**Hand-over after the visit: guide robot for station halls**

The customer staffs and guards railway stations and builds its own field equipment. It wants a self-driving guide robot: an upright machine on wheels, with a friendly face. It rolls up to travellers, helps them by voice and a 12-inch touch screen, reads fare cards (85.6 x 54 mm) and shows messages that can be read across the hall. At night it patrols and reports flames.

- **Number and cost:** 20 a year. Parts and labour up to 22,000 euros each, and up to 8,000 euros in all for cover tooling.
- **Size:** at most 750 mm wide, 800 long and 1,550 high.
- **Mass:** at most 135 kg. Two staff push it into a van, so it must roll by hand.
- **Parking:** the existing niche is 610 mm clear between plinths 500 mm high. Its two sprung charging contacts are 56 mm apart and 100 mm above the floor, and give 15 A at 24 V.
- **Duty:** four hours at an average of 200 W, on 24 V.
- **Travel:** 0.7 m/s on polished stone, sometimes damp (friction 0.3), and ramps up to 1 in 12.
- **People:** it stops before it reaches anyone, and short of stairs and platform edges. An emergency stop is within reach on each side.
- **Rough use:** a child hanging on any ledge or side projection, 250 N. A push of 150 N on the screen. A steady sideways push of 200 N at 1.2 m must not tip it.
- **Card reading height:** 900 to 1,200 mm.
- **Service:** one fitter changes a battery with the robot standing, and lifts no more than 20 kg.

Their workshop does sheet metal, light machining and some plastics work. It has no room for glass-fibre laminating, and two fitters build everything.

The designer's answer:

## A tall column on a narrow foot

The niche fixes the base before anything else. With 30 mm a side for reversing in, 610 leaves 550 mm over the rubber bumper edges, or 536 over the skirt. Length is freer, and I use 700 over the bumpers. Above the plinths rises a column 450 across, its top 1,370 above the floor. Two side pods, 680 over both, carry lamps, microphones and stop buttons.

Two drive wheels at the front or rear with castors at the other end would be simpler, but such a robot sweeps its far end through people's feet when it turns. I put the drive wheels at mid-length and a castor in each corner, so it turns on the spot.

Fixed drive wheels fail at the foot of a ramp. The castors' contacts lie 244 and 292 mm from the axle, so at 1 in 12 the wheels would hang 244 x 292 / 536 / 12 = 11 mm clear. Each wheel therefore sits on a sprung arm that swings 5 degrees each way, about 15 mm at the wheel.

Spring force is a compromise. More gives grip, but takes load off the castors, which resist tipping. I choose 2.3 N/mm squeezed by 67 mm, or about 155 N. The spring acts 240 mm from the pivot and the wheel 170, so the tyre gets 219 N plus the drive's own weight: 309 and 284 N. The pivot lies behind the axle, only 60 mm above the floor, so braking forward presses the tyres down by 60/170 of the braking force. Driving forward eases them as much.

At the 135 kg limit, climbing 1 in 12 while gaining 0.5 m/s² takes about 110 + 68 + 20 N for slope, acceleration and rolling: 9.9 N m a wheel at 100 mm radius. A 200 W motor gives 0.64 x 30 x 0.8 = 15.4 N m through a 30:1 reducer rated 17. At 0.8 m/s it turns at 2,300 of its 3,000 rpm.

Each motor, with brake and encoder, reaches past the robot's middle. One therefore sits 65 mm ahead of the axle and the other 65 behind. The arms are a mirrored pair, since both pivots lie behind the axle. They are milled from aluminium plate, since 20 of each a year don't repay a casting pattern. Two 6204 bearings, 24 mm apart, carry the shaft. With the wheel 39 mm outboard, the outer one sees 309 x 63/24 = 811 N, and 200 N sideways at the tyre adds 833: a quarter of its static 6.6 kN. The reducer floats on its key and gives only torque.

## Batteries low, frame inside, skin outside

Four hours at 200 W is 800 Wh. Two 12 V, 50 Ah sealed lead-acid blocks hold 1,200 Wh. Lithium would save mass, but costs more, and this mass starts 37 mm above the floor, where I want it. One block stands at each end in a steel channel open outwards. The fitter unlocks the door, unplugs the skirt half and takes out its six screws, undoes the clamp and the leads and slides 15 kg out level.

The deck is 5 mm steel, laser-cut, bent and welded to the channels and castor brackets. A self-supporting shell would need thick mouldings, so four 30 x 30 aluminium profiles rise from the deck to a 5 mm head plate. Their slots take decks, scanner bracket, message boards and fans at any height without drilling.

Injection moulds would break the tooling budget, and laminating isn't available. Covers that curve one way are ABS sheet, laser-cut and bent or draped hot. The flare, dome, visor and lamp caps are vacuum-formed, which takes four forms; one draw of the flare is sawn into both covers. Pieces with tongues, bosses and hoods are sintered from nylon powder, which needs no tool.

The face slopes 28 degrees from level, with the screen's centre at 1,145 mm for people standing over it. Its steel bracket stands on the head plate, so a push on the glass bypasses the plastic face; only a foam frame touches that. The card ledge projects below. Two nylon ribs, 5 x 40 mm, carry it over the head plate's front edge. With 250 N at one outer corner, one rib takes about 280 N at 78 mm, and 22 N m over 1,333 mm³ is 16 MPa.

## Seeing people and edges

Scanners front and rear look out about 455 and 480 mm above the floor. A camera under the ledge covers drops and low obstacles ahead. The controller caps speed at 0.8 m/s forward and 0.2 in reverse. With 0.15 s to react and 1.5 m/s² of braking, the robot stops from 0.8 m/s in 0.12 + 0.21 = 0.33 m, inside a 0.6 m field. Four drop sensors, rubber edges on all four sides (the rounded corners stay bare) and two latching buttons trigger the emergency stop. A skirt half that is off breaks the edge circuit, so the robot can't drive without it.

Battery leads and motor leads stay in the base. Each motor lead hangs in a loop that follows its arm. Supply and signal cables rise through grommets beside the two rear posts.

## Building it

Drives are built on the bench and hung under the deck after the posts are up. Then come the base electrics, decks, head plate, torso sides with their pods, flare covers, batteries, skirts, battery doors, fixed panels, window, ledge and screen. The bonded head is lowered on and screwed from outside at the back, and the torso's rear door goes on last. To change a wheel, the fitter jacks up that side, removes both skirt halves and lowers the side plate; the wheel comes off with one nut.

## Check against the brief

- **Size:** met, 680 x 700 x 1,370 mm against 750 x 800 x 1,550.
- **Mass:** 120 kg budgeted; to be weighed.
- **Niche and contacts:** met, 550 mm wide, with plates 56 mm apart at 100 mm height. The plates' 42 mm width allows 21 mm of sideways error, to be tested in docking. Lead-acid charges at about 28 V, so the buyer must say whether 24 V is nominal; if not, a step-up charger is needed.
- **Four hours:** met with new blocks: at this rate they give about 85% of their nominal 1,200 Wh, or 1,020. Worn to 80% they give 816, barely the 800 needed, so they must be replaced by then.
- **Speed:** met, 0.8 m/s against 0.7.
- **Ramp:** torque and wheel travel are met. At 120 kg a steady climb needs a friction of 0.22, but gaining 0.5 m/s² needs 0.35, so on damp stone it must pull away gently.
- **Stopping for people:** to be tested. Down a damp ramp I expect about 500 mm, inside the 600 mm field. In reverse and in turns it is missed for anyone lower than the scanners' planes: at best the rubber edges find them, by touch. Safety cameras like the one under the ledge must also watch the floor behind and on both sides; their number and places have to be worked out, and they add to the cost.
- **Stairs and edges:** to be tested. Reversing down a damp 1 in 12 ramp at 0.3 m/s would take about 130 mm to stop, and the rear sensors look 119 mm past the castors. Reverse is therefore capped at 0.2 m/s: with the 0.5 m/s² of braking left on such a ramp, the robot stops in 0.03 + 0.04 = 0.07 m.
- **Emergency stops:** met, one on the back of each pod at 800 mm.
- **Child, 250 N:** it doesn't tip the robot. At a pod's edge that is 250 x 0.164 = 41 N m, and the castors lift at 516 x 0.176 = 91. The strength of pods, ledge and the rear scanner's hood is to be tested.
- **Screen, 150 N:** to be tested.
- **Sideways push, 200 N:** missed. At the lightest estimate, 113 kg, the robot holds about 800 x 0.176 + 309 x 0.22 - 10 = 199 N m, which is 165 N at 1.2 m. Castors far enough out would make the base about 650 wide, too much for the niche. Ballast up to 135 kg would stretch the damp-ramp stop to about 600 mm, the whole field. So omni wheels, which need no room to swing, must replace the castors, with contacts 235 mm from the middle, and ballast must bring a lighter robot up to 120 kg: 868 x 0.235 + 309 x 0.22 - 10 = 262 N m, or 218 N. Their fit inside the skirt has to be worked out, and the push and their rolling over joints and ramps tested.
- **Card height:** met, about 1,050 mm within 900 to 1,200. The 88 mm slot takes the card, but at 62 deep can swallow its 54 mm, so it needs a stop.
- **Battery change:** met, 15 kg a block against 20.
- **Pushing by hand:** to be tested, since the gears and motors turn with the wheels. A key frees the brakes electrically, so with a flat battery they would stay closed. A socket below the reset button therefore takes a portable 24 V pack, fused at 3 A. Its plug cuts off the robot's own feed to the key switch, so the pack feeds the brake release alone: two brakes at 1 A at most make 2 A, and the socket carries 5. Whether the drivers then open the brakes without their logic supply is to be tested.
- **Messages, voice and flames:** to be tested, at a distance and noise the buyer must give. The message dots stand at 6 mm pitch, and the one flame sensor looks forward only, so patrols must turn it round.
- **Cost:** not costed; parts, forms and the two fitters' hours have to be summed. Lead-acid blocks, bent sheet, four forms and sintered pieces serve it.

Still open: a seated traveller sees the screen at a flat angle, and has to rely on voice and the message columns. Either the buyer agrees to that, or the screen must stand steeper.

Open points, not yet in the model that follows:

- **Holding up its release:** the added floor cameras, the omni wheels, the card slot's stop and any ballast.

design.py (build123d, millimetres) builds the pieces and their assembly, and ends with product, the parts list, where each made piece names the folder of its shop programs. Its other words: bodies: what moves as one, the first standing still; joins: how the copies of a body hold; joints: a tree, each at 0 in the pose drawn; stops: copies that meet at the end of a range; couples: gears, screws, belts and cables; rolls: how it runs on the floor; springs: their two ends; cables: drawn only; order: each copy with the way it comes from, and how far; show: about six seconds of the product at work; along: threaded on before the wire is fixed; yearly: how many are made in a year; spec: the ratings, loads, sizes and flows of such a product; drives: what moves each axis. Part 1 of 5:

FILE: design.py
"""Station guide robot: a column on two sprung drive wheels and four castors, with screen, card reader and LED columns."""

import math
from functools import cache

from build123d import *


LOW = (Align.CENTER, Align.CENTER, Align.MIN)
HIGH = (Align.CENTER, Align.CENTER, Align.MAX)
CUT, KEEP = Mode.SUBTRACT, Mode.INTERSECT
CLEAR = {3: 3.4, 4: 4.5, 5: 5.5, 6: 6.6, 8: 9}  # clearance holes
CLINCH = {3: (4.2, 6.3, 1.5), 4: (5.4, 7.9, 2), 5: (6.4, 8.7, 2), 6: (8.7, 11, 4)}  # self-clinching nuts: hole, body, height
INSERT = {3: 4, 4: 5.6, 5: 6.4, 6: 8}  # holes for heat-set inserts
INSERT_L = {4: 8.1, 5: 9.5, 6: 12.7}
DOWEL_D, DOWEL_L, DOWEL_SEAT = 8, 16, 7.97  # steel dowels ISO 8734, and the undersize reamer of their press fit
PEG_D, PEG_HOLE = 10, 10.4  # the pegs of covers and their holes

# Covers
WALL, SEAM, GLUE = 3, 1, 0.15  # wall and glue line
BODY_R, BAND = 225, 119.5  # torso and dome; half the grey centre band
SKIRT_W, SKIRT_L, SKIRT_R, SKIRT_Z = 536, 686, 40, 30
FLARE_Z, WAIST_Z, NECK_Z, DOME_Z = 200, 475, 958, 1098
WAIST_R = 223  # corner radius of the flare's top
FLARE_LEAN = math.degrees(math.atan((SKIRT_L / 2 - BODY_R) / (WAIST_Z - FLARE_Z)))
DOOR_Z, SHELF_Z, LOCK_Z = 375, 545, 236
PANEL_TONGUE, DOOR_TONGUE, TONGUE_IN = (86, 97), (100, 116), 8  # beside the battery's way out
CHIN_R, CHIN_Y, CHIN_Z, CHIN_BLEND = 122, -190, 440, 2
HOOD_Z, HOOD_T, HOOD_PORT = 537, 4, (40, 22)  # the rear scanner's hood: underside and thickness of its roof, and the way for its plugs
SIDE_FROM = 32.7  # where the torso's sides begin, in degrees from the front
WINDOW_Y, WINDOW_W, WINDOW_Z, PANE_W, GROOVE = -190, 194, (548, 946), 214, 10
PANE_PLAY = (0.6, 0.4)  # in its grooves, each side: across, and fore and aft
PANE_TOP, PANE_FOAM = NECK_Z - 2, (200, 6, 3)  # a foam strip, squeezed 33%, presses it into the lower groove
SONAR_Z, SONAR_D, SONAR_FRONT, SONAR_SIDE = 513, 16, 23, 69
FLAP_A, FLAP_Z, FLAP_W, FLAP_H, FLAP_T, FLAP_PITCH = 41, 862, 24, 72, 2.5, 60
BUMPER_Z, BUMPER_H, BUMPER_T = 172, 32, 7
BUMPER_END, BUMPER_SIDE = 448, 294  # lengths
BUMPER_Y = BUMPER_SIDE / 2 + SEAM  # two side edges butt over the skirt's seam, so that each half comes off with its own
EDGE_RAIL, EDGE_BARB, EDGE_END = (22, 3), 0.6, 6  # the dovetail rail that a safety edge snaps on, and how much shorter it is at each end
END_SCREWS, SIDE_SCREWS = (-204, -68, 68, 204), (-125, 0, 125)  # from each rail's middle, under the rubber
BUMPER_LEAD, OUTLET_D, OUTLET_L, OUTLET_HOLE = (36, 107), 6, 7, 8  # the edges' angled cable outlets, from the middle of an end and of a side edge
SKIRT_SCREWS = [(30, 48), (30, 140), (215, 140)]  # y and z on each side of a half, in the shade of the side edge
DROP_WINDOW = (22, 26, 77, 106)  # in the rear skirt's corners: first angle from the end, arc, lower and upper edge
FAN_Z = 860
CHARGE_Z, CHARGE_W, CHARGE_H, CHARGE_PITCH, CHARGE_T = 100, 110, 44, 126, 8  # charging block
CONTACT, CONTACT_X, CONTACT_PITCH, SLEEVE_D = (42, 32, 4), 28, 22, 7
DOOR_SCREW_A, DOOR_SCREW_Z = 15, (558, 930)
BLOCK_W, BLOCK_H, BLOCK_R, BLOCK_IN = 24, 17, 203, 193  # bonded blocks: width, height, screw circle, inner end
SIDE_BLOCKS, CHEEK_LUG, CHEEK_PEG = (60, 120, 240, 300), 80, 197
DOME_SCREW_A, DOME_SCREW_Z = (109, 138, 222, 251), 984  # round the back of the head
FOOT_X, FOOT_Y, FOOT_REACH, FOOT_T = 146, 312, 40, 6  # a flare cover's feet; their screws lie in the doorways
WAIST_TAB, WAIST_PEG_Z = 200, 456  # the waist deck's tabs, in which the flare covers' pegs sit
NOSE_LUG, NOSE_EAR = (102, -170), (104, 566)  # lugs on the waist deck; x and z of the screws behind the window

# Pods: height, reach, half depth
POD_ROWS = [(608, 272, 44), (613, 287, 59), (624, 297, 71), (645, 304, 80), (700, 315, 91), (770, 328, 104), (828, 338, 115), (856, 340, 120), (872, 336, 116), (884, 329, 98), (898, 320, 68)]
POD_CORNER = (36, 58)  # corner radius at the bottom and at the top
POD_Z = POD_ROWS[-1][0]
POD_SCREWS = [(75, 835), (105, 835), (90, 660)]  # angle and height
POD_PORT = (76, 110, 745)  # width, height and centre of the way in from the torso
CAP_X, CAP_R, CAP_Z, CAP_T = 256, 64, 878, 2
LAMP_X, LAMP_LIFT = 268, 4
MIC_AT = (285, -78, 881)
FLAME_X, FLAME_Y, FLAME_Z, FLAME_W, FLAME_H, FLAME_PITCH = 281, -60, 741, 42, 52, 41
STOP_AT, STOP_PLATE, STOP_PCD, STOP_PORT = (256, 120, 800), 70, 58, 46

# Head
FACE_Y, FACE_Z, FACE_TILT, FACE_BEND = 32, 1199, 28.3, 10  # the crease between brow and screen slope
SLOPE = Plane((0, FACE_Y, FACE_Z), (1, 0, 0), (0, -math.sin(math.radians(FACE_TILT)), math.cos(math.radians(FACE_TILT))))
FACE_L, BROW_R = 251, 222  # length of the slope; radius of the brow
SCREEN_W, SCREEN_H, SCREEN_DOWN = 246, 184, 113
GASKET_W, GASKET_T, GASKET_GAP = 5, 3, 2  # the foam frame on the screen's rim: its width, and its thickness free and squeezed
FACE_RIB, FACE_RIB_DOWN = (232, 10, 12), 235  # it holds the face's lower edge against that foam
VISOR_R, VISOR_Y, VISOR_RELIEF, VISOR_BEVEL = BODY_R - GLUE, -45, 4.5, 30
EYE_X, EYE_Z, EYE_D, EYE_T, PUPIL_D, EYE_NECK = 108, 1243, 77, 15, 42, 52
EYE_BAND, EYE_SUNK = 65, 3  # the bevel between an eye's outer ring and its sunk inner one
PUPIL_SEAT, PUPIL_RIM, PUPIL_H, EYE_TAP = 7, 6, 8, (8.5, 10)
LAMP_D, LAMP_PCD, LAMP_LEDS, RETAINER_T = 68, 60, 47, 4
GRILLE_A, GRILLE_Z, GRILLE_PITCH, GRILLE_RINGS = 49, 1028, 4.6, 5
SPEAKER_IN, SPEAKER_TILT, SPEAKER_RIM = 14, 5, 2  # a speaker's flange behind the cheek; it looks up, so that the head closes on it like a wedge; its rim's height
SPEAKER_SEAL, SEAL_GAP, DUCT = (44, 54, 4), 2.8, (44, 50, 56)  # foam ring: bore, outside, thickness; squeezed; the cheek's duct: mouth, bore, outside
CREST_Y, CREST_W, CREST_Z, CREST_CROWN = (-60, 120), (82, 104), 1370, 150
CREST_SCREWS = [(-28, 55), (28, 55), (0, 98)]
CREST_PANEL = (68, 30, 0.8)  # the sunk field round the camera's hole
CAMERA_Z, CAMERA_Y, CAMERA_PITCH, CREST_PORT, CREST_PORT_D = 1347, -40, 44, 66, 14
LEDGE_Y, LEDGE_R, LEDGE_SEAM, LEDGE_TILT = -257, 22, 1007, 31.5
LEDGE = Plane(SLOPE.from_local_coords((0, -FACE_L - 0.5, 0)), (1, 0, 0), (0, -math.sin(math.radians(LEDGE_TILT)), math.cos(math.radians(LEDGE_TILT))))
PAD_W, PAD_FROM, PAD_TO, PAD_H = 116, -10, -61, 9
READER_SCREWS = [(-66, -32), (66, -32)]
CARD_SLOT, CARD_Z, CARD_DIP = (88, 62, 1.5), 2.75, 15  # the ticket's channel: width, depth, height; its mouth's height and its dip into the ledge
FLOOR_EYE, FLOOR_EYE_AT, FLOOR_EYE_TILT, FLOOR_EYE_PITCH = (80, 26, 30), (0, -222, 969), 30, 96  # the floor camera under the ledge
LEDGE_SCREWS, LEDGE_FIX = [(-96, -232), (96, -232)], [(-84, -120), (84, -120)]
LEDGE_RIB, LEDGE_FOOT = (5, 42), 6  # two beams carry a child who hangs on the ledge: their section, and their feet's thickness
MONITOR = (280, 220, 34)  # open-frame touch screen

# Chassis
CHASSIS, STEEL, THIN = 5, 3, 2  # sheets; the inner radius of each bend is one thickness
DECK_Z, DECK_HEM, DECK_ENDS, DECK_SIDES = 197, 155, 222, 305  # top of the base deck; lower edge and half lengths of its flanges
DECK_LOW, DECK_X = DECK_Z - CHASSIS, SKIRT_W / 2 - WALL - CHASSIS  # its underside; the outside of its side flanges
SIDE_PLATE_L, SIDE_PLATE_Z, LIP_PLAY = 480, (34, 226), 0.3  # a plate behind each side of the skirt; its lip stands behind the flare cover's edge
SIDE_PLATE_SCREWS, SIDE_PLATE_FIX, SHAFT_SLOT = (-200, -100, 100, 200), 168, (74, 40)  # y and z of its screws; the room for the wheel nut's travel
TIP_HOLE = 6  # room for the tips of the rails' screws
BATTERY, BATTERY_Y, BATTERY_Z, POLES = (165, 197, 170), 216.5, 37, (55, 138)  # 12 V 50 Ah block
BATTERY_ROOM, POLE_Z = 3, BATTERY[2] - 2  # room each side in the well; the sunk poles' top
PAD, LINER, LINER_Z = (150, 20, 10), (120, 14, 5), 17  # foam strips under the clamp and on the well's back lip, squeezed 30%
WELL_X, WELL_BACK, WELL_END = BATTERY[0] / 2 + BATTERY_ROOM, BATTERY_Y - BATTERY[1] / 2 - 0.7 * LINER[2], SKIRT_L / 2 - WALL - 1
CLAMP_Y, CLAMP_W, CLAMP_X, CLAMP_SET, CLAMP_Z = 230, 30, 105, 4, BATTERY_Z + BATTERY[2] + 0.7 * PAD[2]
HOOK_X, HOOK_Z = (-70, -20), 180  # the clamp's hook in front of the battery
CASTOR_X, CASTOR_Y = 200, 268  # as far out as their swing inside the skirt allows
BRACKET_W, BRACKET_L = 86, 102
DROP, DROP_X, DROP_Z, DROP_PITCH = (18, 11, 36), 34, 136, 25  # drop sensors; the front ones look straight down from the castor brackets
REAR_DROP, REAR_DROP_TILT, DROP_TAB = (285, 150), 40, (266, 132)  # the rear ones look back, from tabs of the side flanges: y and z of a sensor, and of its tab's corner
SKIRT_PLUG, SKIRT_PLUG_AT, SKIRT_PLUG_PITCH = (18, 26, 20), (104, -273), 42  # one latching plug for each half of the skirt, in the doorway
CORNER_PORT = (194, 262)
GUARD_L, GUARD_H, GUARD_SCREW = 80, 24, 94
FUSE_AT, CHARGE_FUSE_AT, FUSE_PITCH = (-170, 205), (170, 205), 76
ISOLATOR_AT, RESET_AT, PACK_AT, ISOLATOR_D = (-18, 205), (28, 205), (40, 172), 30  # on the tail panel, measured from the lock
RELEASE_A, RELEASE_Z, RELEASE_SEAT, RELEASE_BEZEL = 13, 508, 4, 30  # key switch on the tail panel that frees the brakes
DRIVER_AT, DRIVER_HOLES, MOTOR_PORT = (-42, 80), (58, 18), (55, 80)
RAIL_L, RAIL_SCREW, RAIL_H = 348, 166, 7.5  # top-hat rail 35 x 7.5
RAIL_UNITS = [("Rail stop", 8), ("Distribution block", 36), ("Contactor", 45), ("Contactor", 45), ("Safety controller", 45), ("Safety extension", 23), ("Charge diode", 18), ("Battery guard", 18), ("Converter 5V", 32), ("Converter 12V", 40), ("Rail stop", 8)]
RAIL_HIGH = {"Rail stop": 40, "Distribution block": 66, "Contactor": 90, "Safety controller": 112, "Safety extension": 112, "Charge diode": 78, "Battery guard": 78, "Converter 5V": 104, "Converter 12V": 104}
SHOULDER_Z = 50  # the terminals of rail units

# Drive, along the axle from the robot's middle
#   Both arms lead from low pivots, so braking forward presses the wheels down, by 60 / 170 of the tyres' force; driving forward eases them as much.
#   Each spring, 2.3 N/mm, presses with 155 N: with the drives' own weight that is 309 and 284 N on the wheels, and 516 N stay on the castors.
#   The castors lift at 126 N m in pitch, of which a stop at 2 m/s2 uses 60, and at 91 to 103 N m in roll. After 2 degrees the far arm's stop
#   catches the roll, and holds 198 to 217 N m: a push of 165 to 180 N at head height, which is what a base 536 wide can give.
WHEEL_D, WHEEL_W, TRACK, HUB_L = 200, 40, 440, 36
PIVOT, SWING = (170, -40), 5  # from the wheel's axis, back and up; degrees each way
ARM_X, ARM_T, ARM_BODY, ARM_TOP, ARM_NOSE, ARM_BOSS = 146, 42, 42, 58, (-92, -12, 4), 19
SHAFT_D, COLLAR_D, BEARING_D, BEARING_W, SPACER_L, LIP_D = 20, 27, 47, 14, 10, 40  # bearings 6204
CAP_PCD, REDUCER_SCREWS, REDUCER_GRIP = 57, 32, 25
KEY_DEPTH, KEYS_AT = 3.5, (120, 218)  # keyways to DIN 6885
SHAFT_ENDS, NUT_D, NUT_PITCH = (93, 261), 16, 2
RING_GROOVE, RING_SLOT = 19, 1.3  # groove for DIN 471 20 x 1.2
PIN_D, BUSH_D, BUSH_L, FORK_EAR, FORK_W, FORK_BASE = 16, 18, 12, 12, 32, 96
FORK_SCREWS, FORK_DOWELS, FORK_SLOT, FORK_TAP = (14, 9), 26, 10, 16
FORK_GAP, FORK_DROP = ARM_T + 2.2, DECK_LOW - WHEEL_D / 2 - PIVOT[1]
CLIP_D, CLIP_GROOVE, RELIEF, TAP_M8 = 12, 1.35, 3, (17, 21)  # DIN 6799; thread relief; depths of thread and tap hole
SPRING_Y, SPRING_D, SPRING_WIRE, SPRING_COILS, SPRING_FREE, SPRING_L = -70, 34, 3, 12, 156, 89
ROD_D, ROD_L, ROD_HOLE, REBOUND_D, REBOUND_T, BUFFER_Y, BUFFER_H = 12, 134, 24, 30, 8, 27, 20
REDUCER_T, RATIO, MOTOR_Y, MOTOR_L, MOTOR_SCREWS = 52, 30, 65, 70, 33
MOTOR_PLUG, MOTOR_PLUG_Z = (18, 74), -38  # the lead's plug, which points at the axle: across, reach from the motor's axis; behind the flange
BRAKE_L, BRAKE_HOLES = 29, [(24 * math.cos(math.radians(a)), 24 * math.sin(math.radians(a))) for a in (90, 210, 330)]
ARM_MID = ARM_X + ARM_T / 2
BEARING_X = (ARM_X + ARM_T - 2 * BEARING_W - SPACER_L, ARM_X + ARM_T - BEARING_W)
MOTOR_X = ARM_X - REDUCER_T
BRAKE_X = MOTOR_X - MOTOR_L

# Upper frame and what it carries
POST, POST_X, POST_Y, POST_CORE, POST_TAP, POST_DOWEL = 30, 130, 120, 6.8, 22, 14  # profile 30 x 30, slot 8; a dowel in one slot clocks it
PLATE, PLATE_R, CHEST_Z, ANGLE_HOLE = 3, 215, 720, 18
HEAD_T, HEAD_R, HEAD_BEND, TAB_ROOT = 5, 211, 8, 200  # the head plate also carries the ledge; inner radius and root of its tabs
RISER, GROMMET_HOLE = (92, 108), 38
SCANNER_Y, SCANNER_Z, SCANNER_HOLES, SCANNER_FIX = -271, 396, 20, 425
SCANNER_W, SCANNER_H, SCANNER_PLUGS = 50, 40, (29, 20)  # its body; the reach and height of its sockets
NAVIGATOR_AT, NAVIGATOR_HOLES = (0, -55), (93, 45)
GYRO_AT, GYRO_PITCH = (-168, 0), 52
SENSOR_AT, SENSOR_BOARD, SENSOR_HOLES, SENSOR_LIFT = (0, 112), (136, 90), (63, 40), 10
DISPLAY_AT, DISPLAY_HOLES = (-30, -60), (73, 40)
WIRELESS_AT, WIRELESS_PITCH, AMPLIFIER_AT, AMPLIFIER_PITCH = (88, -55), 96, (0, 85), 96
LED_X, LED_Z, LED_BOARD, LED_HOLES, LED_LIFT = 52, (648, 846), (84, 196), (37.5, 80), 25
LED_DOTS, LED_PITCH = -8, 6  # middle of the dots across a board, and their pitch
CARRIER_Z, CARRIER_FIX, PCB = (548, 944), (625, 910), 1.6
WINDOW_RAIL = (WINDOW_W / 2 + 1, 112, 15)  # x of its lip's edge and of its web; how far it runs past its screws
FAN_X, FAN, FAN_T, FAN_PITCH, FAN_GUARD = 42, 80, 25, 71.5, 5
SPEAKER_FOOT = (20, 194)
VESA, SCREEN_LEG, SCREEN_FOOT = 75, 112, 152  # the feet's screws stand clear of the screen
SCREEN_FEET = [(s * SCREEN_FOOT, y) for s in (-1, 1) for y in (-80, -16)]


def polar(r, angle):
    """x and y at a radius from the torso's axis, at an angle from the front toward +x."""
    return r * math.sin(math.radians(angle)), -r * math.cos(math.radians(angle))


def radial(angle, z, r=BODY_R):
    """The plane that touches the torso there: z outward, y up."""
    x, y = polar(1, angle)
    return Plane((r * x, r * y, z), (-y, x, 0), (x, y, 0))


def on_dome(x, y, r=BODY_R):
    """The plane that touches a sphere about the dome's centre above x, y."""
    way = Vector(x, y, math.sqrt(BODY_R**2 - x * x - y * y)).normalized()
    return Plane(Vector(0, 0, DOME_Z) + way * r, z_dir=way)


def block(x, y, z, mode=Mode.ADD):
    """A box between two values of x, of y and of z."""
    with Locations([tuple(sum(pair) / 2 for pair in (x, y, z))]):
        Box(*(abs(pair[1] - pair[0]) for pair in (x, y, z)), mode=mode)


def rod(places, d, start, end, mode=Mode.ADD):
    """A cylinder along z at each place, between two heights."""
    with Locations(*places), Locations((0, 0, (start + end) / 2)):
        Cylinder(d / 2, abs(end - start), mode=mode)


def bore(places, d, start, end):
    rod(places, d, start, end, CUT)


def corners(x, y):
    return [(-x, -y), (x, -y), (x, y), (-x, y)]


HERE = [(0, 0, 0)]
TURNS = [Location(), Rot(0, 0, 180)]  # what is used twice, the second turned half round
LOCK = Plane((0, -SKIRT_L / 2 + (LOCK_Z - FLARE_Z) * math.tan(math.radians(FLARE_LEAN)), LOCK_Z), (1, 0, 0), (0, -math.cos(math.radians(FLARE_LEAN)), math.sin(math.radians(FLARE_LEAN))))
LOCK_GRIP, KEEPER_X, KEEPER_PLAY = 16.2, (24, 46), 0.6  # cam lock 19 x 16, cam 35
EYES = [Plane((x, FACE_Y, EYE_Z), (1, 0, 0), (0, -1, 0)) for x in (-EYE_X, EYE_X)]
LAMP_HOLES = [polar(LAMP_PCD / 2, a) for a in (60, 180, 300)]
STOP_HOLES = [polar(STOP_PCD / 2, a) for a in (60, 180, 300)]
FLOOR_CAMERA = Location(FLOOR_EYE_AT, (-FLOOR_EYE_TILT, 0, 0))  # it looks along -z
SPEAKER_SEAT = Rot(-SPEAKER_TILT, 0, 0) * Pos(0, 0, -SPEAKER_IN)  # from the inside of a grille
FRONT_EDGE = Plane.XZ.offset(SKIRT_L / 2).location * Pos(0, BUMPER_Z)
FRONT_SIDE_EDGES = [Plane((s * SKIRT_W / 2, -BUMPER_Y, BUMPER_Z), (0, -1, 0), (s, 0, 0)).location for s in (1, -1)]  # x runs away from the seam
RAIL_SEATS = [*[FRONT_EDGE * Pos(x, 0) for x in END_SCREWS], *[edge * Pos(x, 0) for edge in FRONT_SIDE_EDGES for x in SIDE_SCREWS]]
SKIRT_SEATS = [Plane((s * SKIRT_W / 2, -y, z), (0, s, 0), (s, 0, 0)).location for s in (1, -1) for y, z in SKIRT_SCREWS]


# ---------------------------------------------------------------- the skin's bodies


@cache
def flare(inset=0.0, over=0.0):
    """The flared base, from the skirt's oblong to the torso's circle; inset lies square to its faces."""
    with BuildPart() as body:
        for z in (FLARE_Z - over, WAIST_Z + over / 8):
            f = (z - FLARE_Z) / (WAIST_Z - FLARE_Z)
            w, l, r = (a + (b - a) * f for a, b in ((SKIRT_W, 2 * BODY_R), (SKIRT_L, 2 * BODY_R), (SKIRT_R, WAIST_R)))
            w, l = w - 2.02 * inset, l - 2 * inset / math.cos(math.radians(FLARE_LEAN))
            with BuildSketch(Plane.XY.offset(z)):
                RectangleRounded(w, l, min(r - 0.8 * inset, l / 2 - 0.5))
        loft(ruled=True)
    return body.part


@cache
def capsule(r, low=NECK_Z):
    """The head: a cylinder under a half sphere."""
    with BuildPart() as body:
        with BuildSketch(Plane.YZ):
            with BuildLine():
                Polyline((0, DOME_Z + r), (0, low), (-r, low), (-r, DOME_Z))
                RadiusArc((-r, DOME_Z), (0, DOME_Z + r), r)
            make_face()
        revolve(axis=Axis.Z)
    return body.part


@cache
def pod_body(inset=0.0):
    """A pod, lofted through its rows; it starts inside the torso."""
    line = Edge.make_spline([Vector(reach, depth, z) for z, reach, depth in POD_ROWS])
    start, end = (0.02, 0.98) if inset else (0, 1)
    with BuildPart() as body:
        for k in range(25):
            at = start + (end - start) * k / 24
            point, way = line @ at, line % at
            reach, depth = (size - inset * math.hypot(1, rate / way.Z) for size, rate in ((point.X, way.X), (point.Y, way.Y)))
            corner = POD_CORNER[0] + (POD_CORNER[1] - POD_CORNER[0]) * at**2 - inset
            with BuildSketch(Plane.XY.offset(point.Z)):
                with Locations(((reach + 100) / 2, 0)):
                    RectangleRounded(reach - 100, 2 * depth, corner)
        loft()
    return body.part


def arc_shell(start, end, low, high, outer=BODY_R, inner=BODY_R - WALL):
    """A piece of the torso's cylinder between two angles from the front."""
    with BuildPart() as shell:
        with BuildSketch(Plane((0, 0, 0), (*polar(1, start), 0), (*polar(1, start - 90), 0))):
            Polygon((inner, low), (outer, low), (outer, high), (inner, high), align=None)
        revolve(axis=Axis.Z, revolution_arc=end - start)
    return shell.part


# ---------------------------------------------------------------- covers of the base


def skirt_half(rear):
    """Each half carries its three safety edges and comes off with them, by one plug and six screws."""
    with BuildPart() as skirt:
        with BuildSketch(Plane.XY.offset(SKIRT_Z)):
            RectangleRounded(SKIRT_W, SKIRT_L, SKIRT_R)
            RectangleRounded(SKIRT_W - 2 * WALL, SKIRT_L - 2 * WALL, SKIRT_R - WALL, mode=CUT)
        extrude(amount=FLARE_Z - SKIRT_Z)
        split(bisect_by=Plane.XZ.offset(SEAM / 2))
        end = Plane.XZ.offset(SKIRT_L / 2)
        bore(RAIL_SEATS, INSERT[3], -5, 1)
        bore(SKIRT_SEATS, CLEAR[5], -5, 1)
        bore([FRONT_EDGE * Pos(BUMPER_LEAD[0], 0), *[edge * Pos(BUMPER_LEAD[1], 0) for edge in FRONT_SIDE_EDGES]], OUTLET_HOLE, -5, 1)  # the bumper edges' leads
        if rear:  # the drop sensors' windows and the charging block's opening
            first, arc, low, high = DROP_WINDOW
            for s, start in ((1, first), (-1, -first - arc)):
                with Locations((s * (SKIRT_W / 2 - SKIRT_R), SKIRT_R - SKIRT_L / 2)):
                    add(arc_shell(start, start + arc, low, high, SKIRT_R + 1, SKIRT_R - WALL - 1), mode=CUT)
            with BuildSketch(end):
                with Locations((0, CHARGE_Z)):
                    RectangleRounded(CHARGE_W + 1, CHARGE_H + 1, 4)
                    with GridLocations(CHARGE_PITCH, 0, 2, 1):
                        Circle(CLEAR[4] / 2)
            extrude(amount=-WALL, mode=CUT)
    return skirt.part


def make_front_skirt():
    return skirt_half(False)


def make_rear_skirt():
    return skirt_half(True)


def make_flare_cover():
    with BuildPart() as cover:
        add(flare())
        add(flare(WALL, 2), mode=CUT)
        block((BAND + SEAM, SKIRT_W), (-SKIRT_L, SKIRT_L), (FLARE_Z + 0.5, WAIST_Z - 0.3), KEEP)
    return cover.part


def centre_band(chin, low, high):
    """The grey band between the flare covers, with or without the chin."""
    with BuildPart() as band:
        for inset, mode in ((0, Mode.ADD), (WALL, CUT)):
            with BuildPart(mode=mode):
                add(flare(inset, 2 if inset else 0))
                if chin:
                    with BuildPart() as drum:
                        rod([(0, CHIN_Y)], 2 * (CHIN_R - inset), FLARE_Z + 20, CHIN_Z - inset)
                        if not inset:
                            fillet(drum.edges().group_by(Axis.Z)[-1], CHIN_BLEND)
        block((-BAND, BAND), (-SKIRT_L, -150), (low, high), KEEP)
    return band.part


def waist_panel(chin):
    """The fixed panel above a battery door: flare, upright band with two rangers, and lugs on the waist deck."""
    with BuildPart() as panel:
        with BuildSketch(Plane.XY.offset(WAIST_Z)):
            Circle(BODY_R)
            Circle(BODY_R - WALL, mode=CUT)
        extrude(amount=SHELF_Z - WAIST_Z)
        with BuildSketch(Plane.XY.offset(WAIST_Z)):  # lugs
            with GridLocations(2 * NOSE_LUG[0], 0, 2, 1), Locations((0, NOSE_LUG[1] - 20)):
                RectangleRounded(20, 60, 5)
            Circle(BODY_R - 1, mode=KEEP)
        extrude(amount=8)
        add(arc_shell(-35, 35, WAIST_Z - 3, WAIST_Z + 3, BODY_R - 1, BODY_R - 2 * WALL))  # a rib behind the crease
        block((-BAND, BAND), (-SKIRT_L, -150), (0, SHELF_Z), KEEP)
        add(centre_band(chin, DOOR_Z + SEAM, WAIST_Z))
        bore([radial(a, SONAR_Z) for a in (-SONAR_FRONT, SONAR_FRONT)], SONAR_D + 0.5, -5, 1)
    return panel.part


LUGS = [(s * NOSE_LUG[0], NOSE_LUG[1]) for s in (-1, 1)]


def peg(places, length):
    """A locating peg with a lead-in at each place; it points along -z."""
    r = PEG_D / 2
    with Locations(*places):
        add(turned([(0, -length), (r - 1, -length), (r, 1.5 - length), (r, 1), (0, 1)]))


def pair(span):
    return [span, (-span[1], -span[0])]


def slope_tongue(x, root, tip):
    """A tongue behind the flare's wall: joined to it along root, free along tip."""
    with BuildPart() as tongue:
        for inset, z in ((2, root), (WALL + 0.3, tip)):
            with BuildPart():
                add(flare(inset, 1))
                block(x, (-SKIRT_L, -150), z, KEEP)
        add(flare(TONGUE_IN, 2), mode=CUT)
    return tongue.part


def make_nose_panel():
    with BuildPart() as nose:
        add(waist_panel(True))
        with BuildSketch(Plane.XY.offset(SHELF_Z)):  # the shelf under the window
            Circle(BODY_R - 1)
            with Locations((0, WINDOW_Y + 10)):
                Rectangle(2 * BAND - 4, 60, align=(Align.CENTER, Align.MAX), mode=KEEP)
        extrude(amount=-WALL)
        block((-PANE_W / 2 - 4, PANE_W / 2 + 4), (WINDOW_Y - 4, WINDOW_Y + 10), (SHELF_Z - GROOVE - WALL, SHELF_Z))
        block((-PANE_W / 2 - PANE_PLAY[0], PANE_W / 2 + PANE_PLAY[0]), (WINDOW_Y - PANE_PLAY[1], WINDOW_Y + 2 * WALL + PANE_PLAY[1]), (SHELF_Z - GROOVE, SHELF_Z), CUT)
        for x in pair(PANEL_TONGUE):
            with BuildPart():  # a tongue behind the door
                rod([(0, CHIN_Y)], 2 * (CHIN_R - 2), DOOR_Z + SEAM, DOOR_Z + 12)
                rod([(0, CHIN_Y)], 2 * (CHIN_R - WALL - 0.3), DOOR_Z - 8, DOOR_Z + 12)
                bore([(0, CHIN_Y)], 2 * (CHIN_R - TONGUE_IN), DOOR_Z - 8, DOOR_Z + 12)
                block(x, (-SKIRT_L, CHIN_Y), (0, CHIN_Z), KEEP)
        peg(at_height(LUGS, WAIST_Z), 6)
        for x in pair((NOSE_EAR[0] - 7, NOSE_EAR[0] + 7)):  # two arms reach back to the LED carrier
            carrier = -POST_Y - POST / 2 - THIN
            block(x, (WINDOW_Y + 9, carrier), (SHELF_Z - GROOVE - WALL, SHELF_Z))
            block(x, (carrier - 6, carrier), (SHELF_Z, NOSE_EAR[1] + 8))
        bore([Plane.XZ.offset(-carrier).location * Pos(s * NOSE_EAR[0], NOSE_EAR[1]) for s in (-1, 1)], CLEAR[5], 0, 6)
        bore([(0, SCANNER_Y)], 47, CHIN_Z - WALL - 1, CHIN_Z + 1)
    return nose.part


def make_tail_panel():
    with BuildPart() as tail:
        add(waist_panel(False))
        for x in pair(PANEL_TONGUE):
            add(slope_tongue(x, (DOOR_Z + SEAM, DOOR_Z + 12), (DOOR_Z - 8, DOOR_Z + 12)))
        add(arc_shell(-30, 30, SHELF_Z - 8, SHELF_Z, BODY_R - 1, BODY_R - 2 * WALL))
        add(arc_shell(-30, 30, SHELF_Z, DOOR_SCREW_Z[0] + 10, BODY_R - WALL, BODY_R - 2 * WALL))  # lip behind the rear door
        seats = [radial(a, DOOR_SCREW_Z[0], BODY_R - WALL) for a in (-DOOR_SCREW_A, DOOR_SCREW_A)]
        rod(seats, 14, -12, -1)
        bore(seats, INSERT[5], -12, 1)
        bore(LUGS, CLEAR[5], WAIST_Z, WAIST_Z + 8)
        bore([LOCK.location * Pos(*ISOLATOR_AT)], ISOLATOR_D + 0.5, -5, 1)
        bore([LOCK.location * Pos(*at) for at in (RESET_AT, PACK_AT)], 16.3, -5, 1)
        half, under = SCANNER_W / 2 + 1, HOOD_Z - SCANNER_H
        with BuildPart() as hood:  # the rear scanner hangs in it, head down
            block((-half - WALL, half + WALL), (SCANNER_Y - half - WALL, -150), (under, HOOD_Z + HOOD_T))
            fillet(hood.edges().filter_by(Axis.Z).group_by(Axis.Y)[0], 6)
            fillet([e for e in hood.edges().group_by(Axis.Z)[-1] if e.center().Y < -151], 2)
            block((-half, half), (SCANNER_Y - half, -150), (under + WALL, HOOD_Z), CUT)
            block((-half, half), (SCANNER_Y - half, SCANNER_Y + SCANNER_PLUGS[0] + 1), (under, HOOD_Z), CUT)
            bore(HERE, 2 * BODY_R - WALL, under, SHELF_Z)
        bore(around((0, SCANNER_Y), corners(SCANNER_HOLES, SCANNER_HOLES)), CLEAR[3], HOOD_Z, HOOD_Z + HOOD_T)
        with BuildSketch(radial(0, HOOD_Z - SCANNER_PLUGS[1])):
            RectangleRounded(*HOOD_PORT, 5)
        extrude(amount=-2 * WALL, mode=CUT)
        rod([radial(RELEASE_A, RELEASE_Z)], RELEASE_BEZEL + 3, -RELEASE_SEAT, 0)
        with BuildSketch(radial(RELEASE_A, RELEASE_Z)):  # key switch: 22.3 with a notch 3.2 wide
            Circle(11.15)
            Rectangle(3.2, 12.95, align=(Align.CENTER, Align.MIN))
        extrude(amount=-RELEASE_SEAT, mode=CUT)
    return tail.part


def battery_door(chin):
    """Unlocked, its foot swings out about its top edge and it comes away: behind it lie the battery's poles and clamp, the skirt's plug and the flare covers' screws."""
    with BuildPart() as door:
        add(centre_band(chin, FLARE_Z, DOOR_Z))
        for x in pair(DOOR_TONGUE):  # tongues behind the panel above
            add(slope_tongue(x, (DOOR_Z - 12, DOOR_Z), (DOOR_Z - 12, DOOR_Z + 8)))
        with Locations(LOCK):
            block(KEEPER_X, (-8, 4), (STEEL + KEEPER_PLAY - LOCK_GRIP, -1))  # the keeper lies between this pad and the cam
        with BuildSketch(LOCK):  # cam lock: 19.2 with flats 16.2
            Circle(9.6)
            Rectangle(20, 16.2, mode=KEEP)
        extrude(amount=5, both=True, mode=CUT)
    return door.part


def make_front_battery_door():
    return battery_door(True)


def make_rear_battery_door():
    return battery_door(False)


def make_foot_block():  # either end takes the screw, so that one piece suits all four places
    with BuildPart() as lug:
        block((FOOT_X - BLOCK_W, FOOT_X + BLOCK_W), (FOOT_Y - 10, SKIRT_L / 2 - WALL - 1), (DECK_Z, DECK_Z + BLOCK_H))
        add(flare(WALL, 8), mode=KEEP)
        with BuildSketch(Plane.XY.offset(DECK_Z)):
            with Locations((FOOT_X, FOOT_Y)):
                SlotCenterToCenter(2 * FOOT_REACH, 20)
                with GridLocations(2 * FOOT_REACH, 0, 2, 1):
                    Circle(CLEAR[5] / 2, mode=CUT)
        extrude(amount=FOOT_T)
    return lug.part


def make_waist_block():
    with BuildPart() as lug:
        block((WAIST_TAB + 0.5, BODY_R + 10), (-BLOCK_W / 2, BLOCK_W / 2), (WAIST_PEG_Z - 10, WAIST_PEG_Z + 10))
        add(flare(WALL, 2), mode=KEEP)
        peg([Plane.YZ.offset(WAIST_TAB + 0.5).location * Pos(0, WAIST_PEG_Z)], 10)
    return lug.part


def make_shell_block():  # its hole takes an M5 insert from either face
    with BuildPart() as lug:
        with BuildSketch():
            with Locations((0, BLOCK_R)):
                Circle(BODY_R - WALL)
            with Locations((0, BLOCK_R - BLOCK_IN)):
                Rectangle(BLOCK_W, 50, align=(Align.CENTER, Align.MAX), mode=KEEP)
            Circle(INSERT[5] / 2, mode=CUT)
        extrude(amount=BLOCK_H)
    return lug.part


# ---------------------------------------------------------------- covers of the torso


@cache
def make_right_side():
    with BuildPart() as side:
        add(arc_shell(SIDE_FROM, 180 - SIDE_FROM, WAIST_Z + 0.5, NECK_Z - 1))
        bore([radial(a, SONAR_Z) for a in (SONAR_SIDE, 180 - SONAR_SIDE)], SONAR_D + 0.5, -5, 1)
        bore([radial(*at) for at in POD_SCREWS], CLEAR[6], -5, 1)
        bore([radial(90, POD_PORT[2])], 30, -5, 1)  # the pod's cables
        bore([radial(FLAP_A, FLAP_Z + s * FLAP_PITCH / 2) for s in (-1, 1)], 4, -5, 1)
        with BuildSketch(radial(FLAP_A, FLAP_Z)):  # service port
            RectangleRounded(FLAP_W - 8, FLAP_PITCH - 16, 3)
        extrude(amount=5, both=True, mode=CUT)
    return side.part


def make_left_side():
    with BuildPart() as side:
        add(mirror(make_right_side(), Plane.YZ, mode=Mode.PRIVATE))
    return side.part


def make_port_cover():
    with BuildPart() as cover:
        with BuildSketch(Plane.XY.offset(-2)):
            RectangleRounded(FLAP_W, FLAP_H, 5)
        extrude(amount=FLAP_T + 2)
        fillet(cover.edges().group_by(Axis.Z)[-1], 1.2)
        bore([Location((0, 0, -BODY_R), (90, 0, 0))], 2 * BODY_R, -FLAP_H, FLAP_H)
        screws = [(0, s * FLAP_PITCH / 2) for s in (-1, 1)]
        bore(screws, CLEAR[3], -2, FLAP_T)
        bore(screws, 6.5, FLAP_T - 1, FLAP_T)
    return cover.part


def make_rear_door():
    with BuildPart() as door:
        add(arc_shell(0.3 - SIDE_FROM, SIDE_FROM - 0.3, SHELF_Z + 0.5, NECK_Z - 1))
        bore([radial(s * DOOR_SCREW_A, z) for s in (-1, 1) for z in DOOR_SCREW_Z], CLEAR[5], -5, 1)
        with BuildSketch(*[radial(a, FAN_Z) for a in range(-24, 25, 3)]):  # vents
            SlotOverall(84, 5, rotation=90)
        extrude(amount=5, both=True, mode=CUT)
    return door.part


def make_window_surround():
    with BuildPart() as surround:
        with BuildSketch(Plane.XZ.offset(-WINDOW_Y - WALL)):
            with Locations((0, PANE_TOP)):
                Rectangle(2 * BAND, PANE_TOP - SHELF_Z - SEAM / 2, align=(Align.CENTER, Align.MAX))
                Rectangle(PANE_W, PANE_TOP - SHELF_Z + GROOVE, align=(Align.CENTER, Align.MAX))
            with Locations((0, sum(WINDOW_Z) / 2)):
                RectangleRounded(WINDOW_W, WINDOW_Z[1] - WINDOW_Z[0], 2, mode=CUT)
        extrude(amount=WALL)
    return surround.part


def make_window():
    with BuildPart() as pane:
        with BuildSketch(Plane.XZ.offset(-WINDOW_Y - 2 * WALL)):
            with Locations((0, PANE_TOP)):
                RectangleRounded(PANE_W, PANE_TOP - SHELF_Z + GROOVE, 2, align=(Align.CENTER, Align.MAX))
        extrude(amount=WALL)
    return pane.part


STOP = Plane(STOP_AT, (1, 0, 0), (0, 1, 0)).offset(-WALL)  # the seat of the stop button's plate
FLAME = Plane((FLAME_X, FLAME_Y, FLAME_Z), (1, 0, 0), (0, -1, 0))


@cache
def make_right_pod():
    seats = [radial(*at) for at in POD_SCREWS]
    lamp = [Pos(LAMP_X, 0, POD_Z) * Pos(*at) for at in LAMP_HOLES]
    with BuildPart() as room:
        add(pod_body(WALL))
        bore(HERE, 2 * (BODY_R + WALL), 0, NECK_Z)
        bore(seats, 18, 0, 16)
        bore([STOP], STOP_PLATE, -7, 10)
        bore([MIC_AT], 15, -4.5, 20)
        bore(lamp, 9, -5, 0)
    with BuildPart() as pod:
        add(pod_body())
        rod([STOP], STOP_PLATE, -20, 0)
        rod(lamp, 9, -1, LAMP_LIFT)
        with BuildSketch(Plane.XY.offset(POD_Z - 1)):  # a rim that locates the cap
            with Locations((CAP_X, 0)):
                Circle(57.5)
                Circle(55.5, mode=CUT)
        extrude(amount=3)
        bore(HERE, 2 * BODY_R, 0, NECK_Z)
        add(room.part, mode=CUT)
        with BuildSketch(radial(90, POD_PORT[2])):
            RectangleRounded(*POD_PORT[:2], 12)
        extrude(amount=6, both=True, mode=CUT)
        bore(seats, INSERT[6], -1, 16)
        bore([STOP], STOP_PORT, -22, 1)
        bore([STOP.location * Pos(*at) for at in STOP_HOLES], INSERT[3], -7, 0)
        bore([MIC_AT], 9.8, -5, 0)
        bore([MIC_AT], 7, 0, 25)
        bore(lamp, 4, -6, LAMP_LIFT)
        bore([(LAMP_X, 0, POD_Z)], 22, -8, 1)  # the lamp's plug
    return pod.part


def make_left_pod():
    seats = [FLAME.location * Pos(0, s * FLAME_PITCH / 2) for s in (-1, 1)]
    with BuildPart() as pod:
        add(make_right_pod())
        with BuildPart():  # the flame sensor's pocket
            with BuildSketch(FLAME.offset(-WALL)):
                RectangleRounded(FLAME_W + 2 * WALL, FLAME_H + 2 * WALL, 5)
            extrude(amount=60)
            add(pod_body(WALL / 2), mode=KEEP)
        rod(seats, 9, -8, 0)
        with BuildSketch(FLAME):
            RectangleRounded(FLAME_W, FLAME_H, 3)
        extrude(amount=60, mode=CUT)
        bore(seats, 4, -8, 0)
        bore([FLAME], 12, -WALL, 0)
        mirror(about=Plane.YZ, mode=Mode.REPLACE)
    return pod.part


def make_stop_plate():  # the button is built on it at the bench: 22.3 with a notch 3.2 wide
    with BuildPart() as plate:
        with BuildSketch():
            Circle(STOP_PLATE / 2)
            Circle(11.15, mode=CUT)
            Rectangle(3.2, 12.95, align=(Align.CENTER, Align.MIN), mode=CUT)
            holes((CLEAR[3], STOP_HOLES))
        extrude(amount=WALL)
    return plate.part


def make_pod_cap():
    with BuildPart() as cap:
        with Locations((CAP_X, 0, CAP_Z)):
            Sphere(CAP_R, rotation=(0, 0, 180))
            Sphere(CAP_R - CAP_T, rotation=(0, 0, 180), mode=CUT)
        split(bisect_by=Plane.XY.offset(POD_Z + GLUE))
        bore(HERE, 2 * BODY_R + SEAM, POD_Z - 1, NECK_Z)
    return cap.part


# ---------------------------------------------------------------- head


def make_dome():
    with BuildPart() as dome:
        add(capsule(BODY_R))
        add(capsule(BODY_R - WALL, NECK_Z - 1), mode=CUT)
        block((-SKIRT_W, SKIRT_W), (FACE_Y + WALL + GLUE, SKIRT_L), (NECK_Z + SEAM, CREST_Z), KEEP)
        bore([on_dome(*at) for at in CREST_SCREWS], CLEAR[3], -5, 1)
        bore([on_dome(0, CREST_PORT)], CREST_PORT_D, -5, 1)  # the camera's cable
        bore([radial(a, DOME_SCREW_Z) for a in DOME_SCREW_A], CLEAR[5], -5, 1)
    return dome.part


@cache
def make_right_cheek():
    with BuildPart() as cheek:
        add(capsule(BODY_R))
        with BuildPart(mode=CUT):  # the room inside leaves a flange under the face
            add(capsule(BODY_R - WALL, NECK_Z - 1))
            split(bisect_by=SLOPE.offset(-2 * WALL), keep=Keep.BOTTOM)
            add(capsule(BODY_R - 14, NECK_Z - 2))
            with Locations(SLOPE), Locations((0, -SCREEN_DOWN)):
                Box(MONITOR[0] + 4, MONITOR[1] + 4, 20)
        split(bisect_by=SLOPE.offset(-WALL), keep=Keep.BOTTOM)
        block((BAND + SEAM, SKIRT_W), (-SKIRT_L, FACE_Y + WALL - 0.2), (NECK_Z + SEAM, CREST_Z), KEEP)
        with BuildPart():  # the lap that is bonded behind the dome
            add(capsule(BODY_R - WALL))
            with BuildPart():
                add(capsule(BODY_R - 1))
                block((0, SKIRT_W), (FACE_Y - 10, FACE_Y), (0, CREST_Z), KEEP)
            add(capsule(BODY_R - 2 * WALL, NECK_Z - 1), mode=CUT)
            block((0, SKIRT_W), (FACE_Y - 10, FACE_Y + 20), (NECK_Z + 10, FACE_Z - 20), KEEP)
        lug = Rot(0, 0, CHEEK_LUG) * Pos(0, -BLOCK_R, NECK_Z)
        with Locations(lug):
            block((-BLOCK_W / 2, BLOCK_W / 2), (BLOCK_R - BODY_R + WALL + 0.5, BLOCK_R - BLOCK_IN + 6), (0, BLOCK_H))
            block((-BLOCK_W / 2, BLOCK_W / 2), (BLOCK_R - BODY_R + 1.5, 0), (SEAM, BLOCK_H))
        peg([Pos(*polar(CHEEK_PEG, CHEEK_LUG), NECK_Z)], 8)
        with BuildPart():  # the duct from the speaker's foam ring to the grille
            (mouth, inner, outer), face = (d / 2 for d in DUCT), SPEAKER_RIM + SEAL_GAP
            with Locations(radial(GRILLE_A, GRILLE_Z, BODY_R - WALL).location * SPEAKER_SEAT):
                add(turned([(mouth, face + 1), (mouth + 1, face), (outer - 1, face), (outer, face + 1), (outer, 2 * SPEAKER_IN), (inner, 2 * SPEAKER_IN), (inner, face + 4)]))
            rod(HERE, 2 * BODY_R - WALL, NECK_Z, DOME_Z, KEEP)
        with BuildSketch(radial(GRILLE_A, GRILLE_Z)):  # speaker grille
            Circle(1)
            for ring in range(1, GRILLE_RINGS + 1):
                with PolarLocations(ring * GRILLE_PITCH, 6 * ring):
                    Circle(1)
        extrude(amount=-6, mode=CUT)
    return cheek.part


def make_left_cheek():
    with BuildPart() as cheek:
        add(mirror(make_right_cheek(), Plane.YZ, mode=Mode.PRIVATE))
    return cheek.part


def make_face_panel():
    centre = SLOPE.to_local_coords(Vector(0, 0, DOME_Z))
    rim = math.sqrt(BODY_R**2 - centre.Z**2)
    lead = FACE_BEND * math.tan(math.radians(90 - FACE_TILT) / 2)  # from the crease to where the bend starts
    wide = math.sqrt(BROW_R**2 - (FACE_Z + lead - DOME_Z) ** 2)
    brow = Plane.XZ.offset(-FACE_Y)
    with BuildPart() as face:
        with BuildSketch(SLOPE):
            with Locations((0, centre.Y)):
                Circle(rim)
            Polygon((-wide, -lead), (-wide - 30, -lead - 20), (-wide - 30, -FACE_L), (wide + 30, -FACE_L), (wide + 30, -lead - 20), (wide, -lead), align=None, mode=KEEP)
            with Locations((0, -SCREEN_DOWN)):
                RectangleRounded(SCREEN_W, SCREEN_H, 1.5, mode=CUT)
        extrude(amount=-WALL)
        with BuildSketch(Plane.XY.offset(FACE_Z + lead)):
            with Locations((0, FACE_Y + WALL / 2)):
                Rectangle(2 * wide, WALL)
        revolve(axis=Axis((0, FACE_Y - FACE_BEND, FACE_Z + lead), (-1, 0, 0)), revolution_arc=90 - FACE_TILT)
        with BuildSketch(brow):
            with Locations((0, DOME_Z)):
                Circle(BROW_R)
            with Locations((0, FACE_Z + lead)):
                Rectangle(2 * BODY_R, BODY_R, align=(Align.CENTER, Align.MIN), mode=KEEP)
        extrude(amount=-WALL)
        bore(EYES, EYE_NECK + 0.4, -WALL, 0)
        bore([eye.location * Pos(*at) for eye in EYES for at in LAMP_HOLES], CLEAR[3], -WALL, 0)
    return face.part


def make_face_rib():
    with BuildPart() as rib:
        Box(*FACE_RIB, align=LOW)
    return rib.part


def make_screen_gasket():  # at its free thickness
    with BuildPart() as gasket:
        with BuildSketch():
            RectangleRounded(SCREEN_W + 1 + 2 * GASKET_W, SCREEN_H + 1 + 2 * GASKET_W, 3)
            RectangleRounded(SCREEN_W + 1, SCREEN_H + 1, 1.5, mode=CUT)
        extrude(amount=GASKET_T)
    return gasket.part


def make_speaker_gasket():  # at its free thickness
    return ring(*SPEAKER_SEAL)


def visor_end():
    """The visor's lower edge seen from the side, as y and z: along the slope, then clear of the face's bend."""
    rise = math.tan(math.radians(FACE_TILT))
    return [(VISOR_Y, FACE_Z + (VISOR_Y - FACE_Y) * rise), (FACE_Y - VISOR_RELIEF, FACE_Z - VISOR_RELIEF * rise),
            (FACE_Y, FACE_Z + VISOR_RELIEF * (math.tan(math.radians(FACE_TILT + VISOR_BEVEL)) - rise))]

def make_visor():
    with BuildPart() as visor:
        with BuildSketch(Plane.YZ):
            Polygon(*visor_end(), (FACE_Y, CREST_Z), (VISOR_Y, CREST_Z), align=None)
            with Locations((FACE_Y, FACE_Z)):
                Rectangle(2 * GLUE, 2 * BODY_R, mode=CUT)
        extrude(amount=SKIRT_W, both=True)
        with Locations(Location((0, 0, DOME_Z), (90, 0, -90))):
            Sphere(VISOR_R, mode=KEEP)
            Sphere(VISOR_R - WALL, mode=CUT)
    return visor.part


def crest_body(inset):
    with BuildPart() as body:
        with BuildSketch(Plane.XY.offset(DOME_Z + 150)) as plan:
            front, back = CREST_Y[0] + inset, CREST_Y[1] - inset
            Polygon((inset - CREST_W[0] / 2, front), (CREST_W[0] / 2 - inset, front), (CREST_W[1] / 2 - inset, back), (inset - CREST_W[1] / 2, back), align=None)
            fillet(plan.vertices(), 5 - inset)
        extrude(amount=BODY_R)
        rod([Location((0, 0, CREST_Z - CREST_CROWN), (90, 0, 0))], 2 * (CREST_CROWN - inset), -BODY_R, BODY_R, KEEP)
    return body.part


def make_crest():
    seats = [on_dome(*at) for at in CREST_SCREWS]
    posts = [(s * CAMERA_PITCH / 2, CAMERA_Y, CAMERA_Z) for s in (-1, 1)]
    with BuildPart() as crest:
        add(crest_body(0))
        fillet(crest.faces().sort_by(Axis.Z)[-1].edges(), 2)
        with BuildPart(mode=CUT):
            add(crest_body(2.5))
            for x, y in CREST_SCREWS:  # pillars and webs for the screws
                block((x - 7, x + 7) if x == 0 else (x - math.copysign(7, x), 3 * x), (y - 7, y + 8) if x else (y - 7, 2 * y), (DOME_Z, on_dome(x, y).origin.Z + 14), CUT)
            bore(posts, 8, 0, 30)
        with Locations(Location((0, 0, DOME_Z), (0, 90, 180))):
            Sphere(BODY_R, mode=CUT)
        bore(seats, 4, -1, 8)
        bore(posts, 4, 0, 8)
        with BuildSketch(Plane.XZ.offset(-CREST_Y[0])):
            with Locations((0, CAMERA_Z)):
                RectangleRounded(*CREST_PANEL[:2], 2)
        extrude(amount=-CREST_PANEL[2], mode=CUT)
        bore([Plane.XZ.offset(-CREST_Y[0]).location * Pos(0, CAMERA_Z)], 10, -4, 1)
    return crest.part


EYE = [(PUPIL_D / 2 - 2, -WALL), (EYE_NECK / 2 - 0.4, -WALL), (EYE_NECK / 2, 0.4 - WALL), (EYE_NECK / 2, 0), (EYE_D / 2 - 1, 0), (EYE_D / 2, 1), (EYE_D / 2, EYE_T - 2), (EYE_D / 2 - 2, EYE_T),
       (EYE_BAND / 2, EYE_T), (EYE_BAND / 2 - EYE_SUNK, EYE_T - EYE_SUNK), (PUPIL_D / 2 + 0.5, EYE_T - EYE_SUNK), (PUPIL_D / 2, EYE_T - EYE_SUNK - 0.5), (PUPIL_D / 2, PUPIL_SEAT), (PUPIL_D / 2 - 2, PUPIL_SEAT)]


def make_eye_ring():
    with BuildPart() as ring:
        with BuildSketch(Plane.XZ):
            Polygon(*EYE, align=None)
        revolve(axis=Axis.Z)
        bore(LAMP_HOLES, 3, 0, EYE_TAP[0])
        bore(LAMP_HOLES, 2.5, 0, EYE_TAP[1])
    return ring.part


PUPIL_R = PUPIL_D / 2 - 0.05
PUPIL_CROWN = (PUPIL_R**2 / (PUPIL_H - PUPIL_RIM) + PUPIL_H - PUPIL_RIM) / 2


def make_pupil():
    with BuildPart() as pupil:
        with BuildSketch(Plane.XZ):
            with BuildLine():
                Polyline((0, PUPIL_H), (0, 0), (PUPIL_R - 0.5, 0), (PUPIL_R, 0.5), (PUPIL_R, PUPIL_RIM))
                RadiusArc((PUPIL_R, PUPIL_RIM), (0, PUPIL_H), -PUPIL_CROWN)
            make_face()
        revolve(axis=Axis.Z)
    return pupil.part


def make_eye_retainer():
    with BuildPart() as retainer:
        with BuildSketch():
            Circle(LAMP_D / 2 + 1)
            Circle(EYE_NECK / 2 - 0.5, mode=CUT)
            with Locations(*LAMP_HOLES):
                Circle(CLEAR[3] / 2, mode=CUT)
        extrude(amount=RETAINER_T)
    return retainer.part


def ledge_plan(inset, back):
    with BuildSketch() as plan:
        Polygon((inset - BAND, LEDGE_Y + inset), (BAND - inset, LEDGE_Y + inset), (BAND - inset, back), (inset - BAND, back), align=None)
        fillet(plan.vertices().group_by(Axis.Y)[0], LEDGE_R - inset)
    return plan.sketch


def make_ledge_bottom():
    with BuildPart() as tray:
        extrude(Pos(0, 0, NECK_Z) * ledge_plan(0, WINDOW_Y + 36), LEDGE_SEAM - NECK_Z - 0.5, dir=(0, 0, 1))
        fillet([e for e in tray.edges().group_by(Axis.Z)[0] if e.center().Y < WINDOW_Y], 2)
        extrude(Pos(0, 0, NECK_Z + WALL) * ledge_plan(WALL, 0), LEDGE_SEAM, dir=(0, 0, 1), mode=CUT)
        for y in (WINDOW_Y - PANE_PLAY[1] - 3, WINDOW_Y + 2 * WALL + PANE_PLAY[1]):  # two ribs hold the window's top edge
            block((-PANE_W / 2, PANE_W / 2), (y, y + 3), (PANE_TOP - 5, NECK_Z + 1))
        for (x, _), (fix, back) in zip(LEDGE_SCREWS, LEDGE_FIX):
            with BuildSketch(Plane.YZ.offset(x)):
                Polygon((LEDGE_Y + 2, NECK_Z + 2), (back + 10, NECK_Z + 2), (back + 10, NECK_Z + 12), (WINDOW_Y + 20, NECK_Z + LEDGE_RIB[1]), (LEDGE_Y + 2, NECK_Z + LEDGE_RIB[1]), align=None)
            extrude(amount=LEDGE_RIB[0] / 2, both=True)
            block((fix - 15, fix + 15), (WINDOW_Y + 10, back + 10), (NECK_Z, NECK_Z + LEDGE_FOOT))
        posts = on([FLOOR_CAMERA], both([(FLOOR_EYE_PITCH / 2, 0)]))  # the floor camera's posts and opening
        for x in pair((FLOOR_EYE_PITCH / 2 - 5, FLOOR_EYE_PITCH / 2 + 5)):
            block(x, (FLOOR_EYE_AT[1] - 9, FLOOR_EYE_AT[1] + 10), (NECK_Z + 1, FLOOR_EYE_AT[2] + 3))
        rod(posts, 9, -4, 12)
        bore(posts, INSERT[3], 5, 12)
        with BuildSketch(Plane.XY.offset(NECK_Z)):
            with Locations((0, FLOOR_EYE_AT[1] - 7)):
                RectangleRounded(FLOOR_EYE[0] - 2, 32, 5)
        extrude(amount=WALL, mode=CUT)
        rod(LEDGE_SCREWS, 15, NECK_Z + 1, LEDGE_SEAM)
        bore(LEDGE_SCREWS, 9, NECK_Z, LEDGE_SEAM - 5)
        bore(LEDGE_SCREWS, CLEAR[4], NECK_Z, LEDGE_SEAM)
        bore(LEDGE_FIX, CLEAR[5], NECK_Z, NECK_Z + LEDGE_FOOT)
    return tray.part
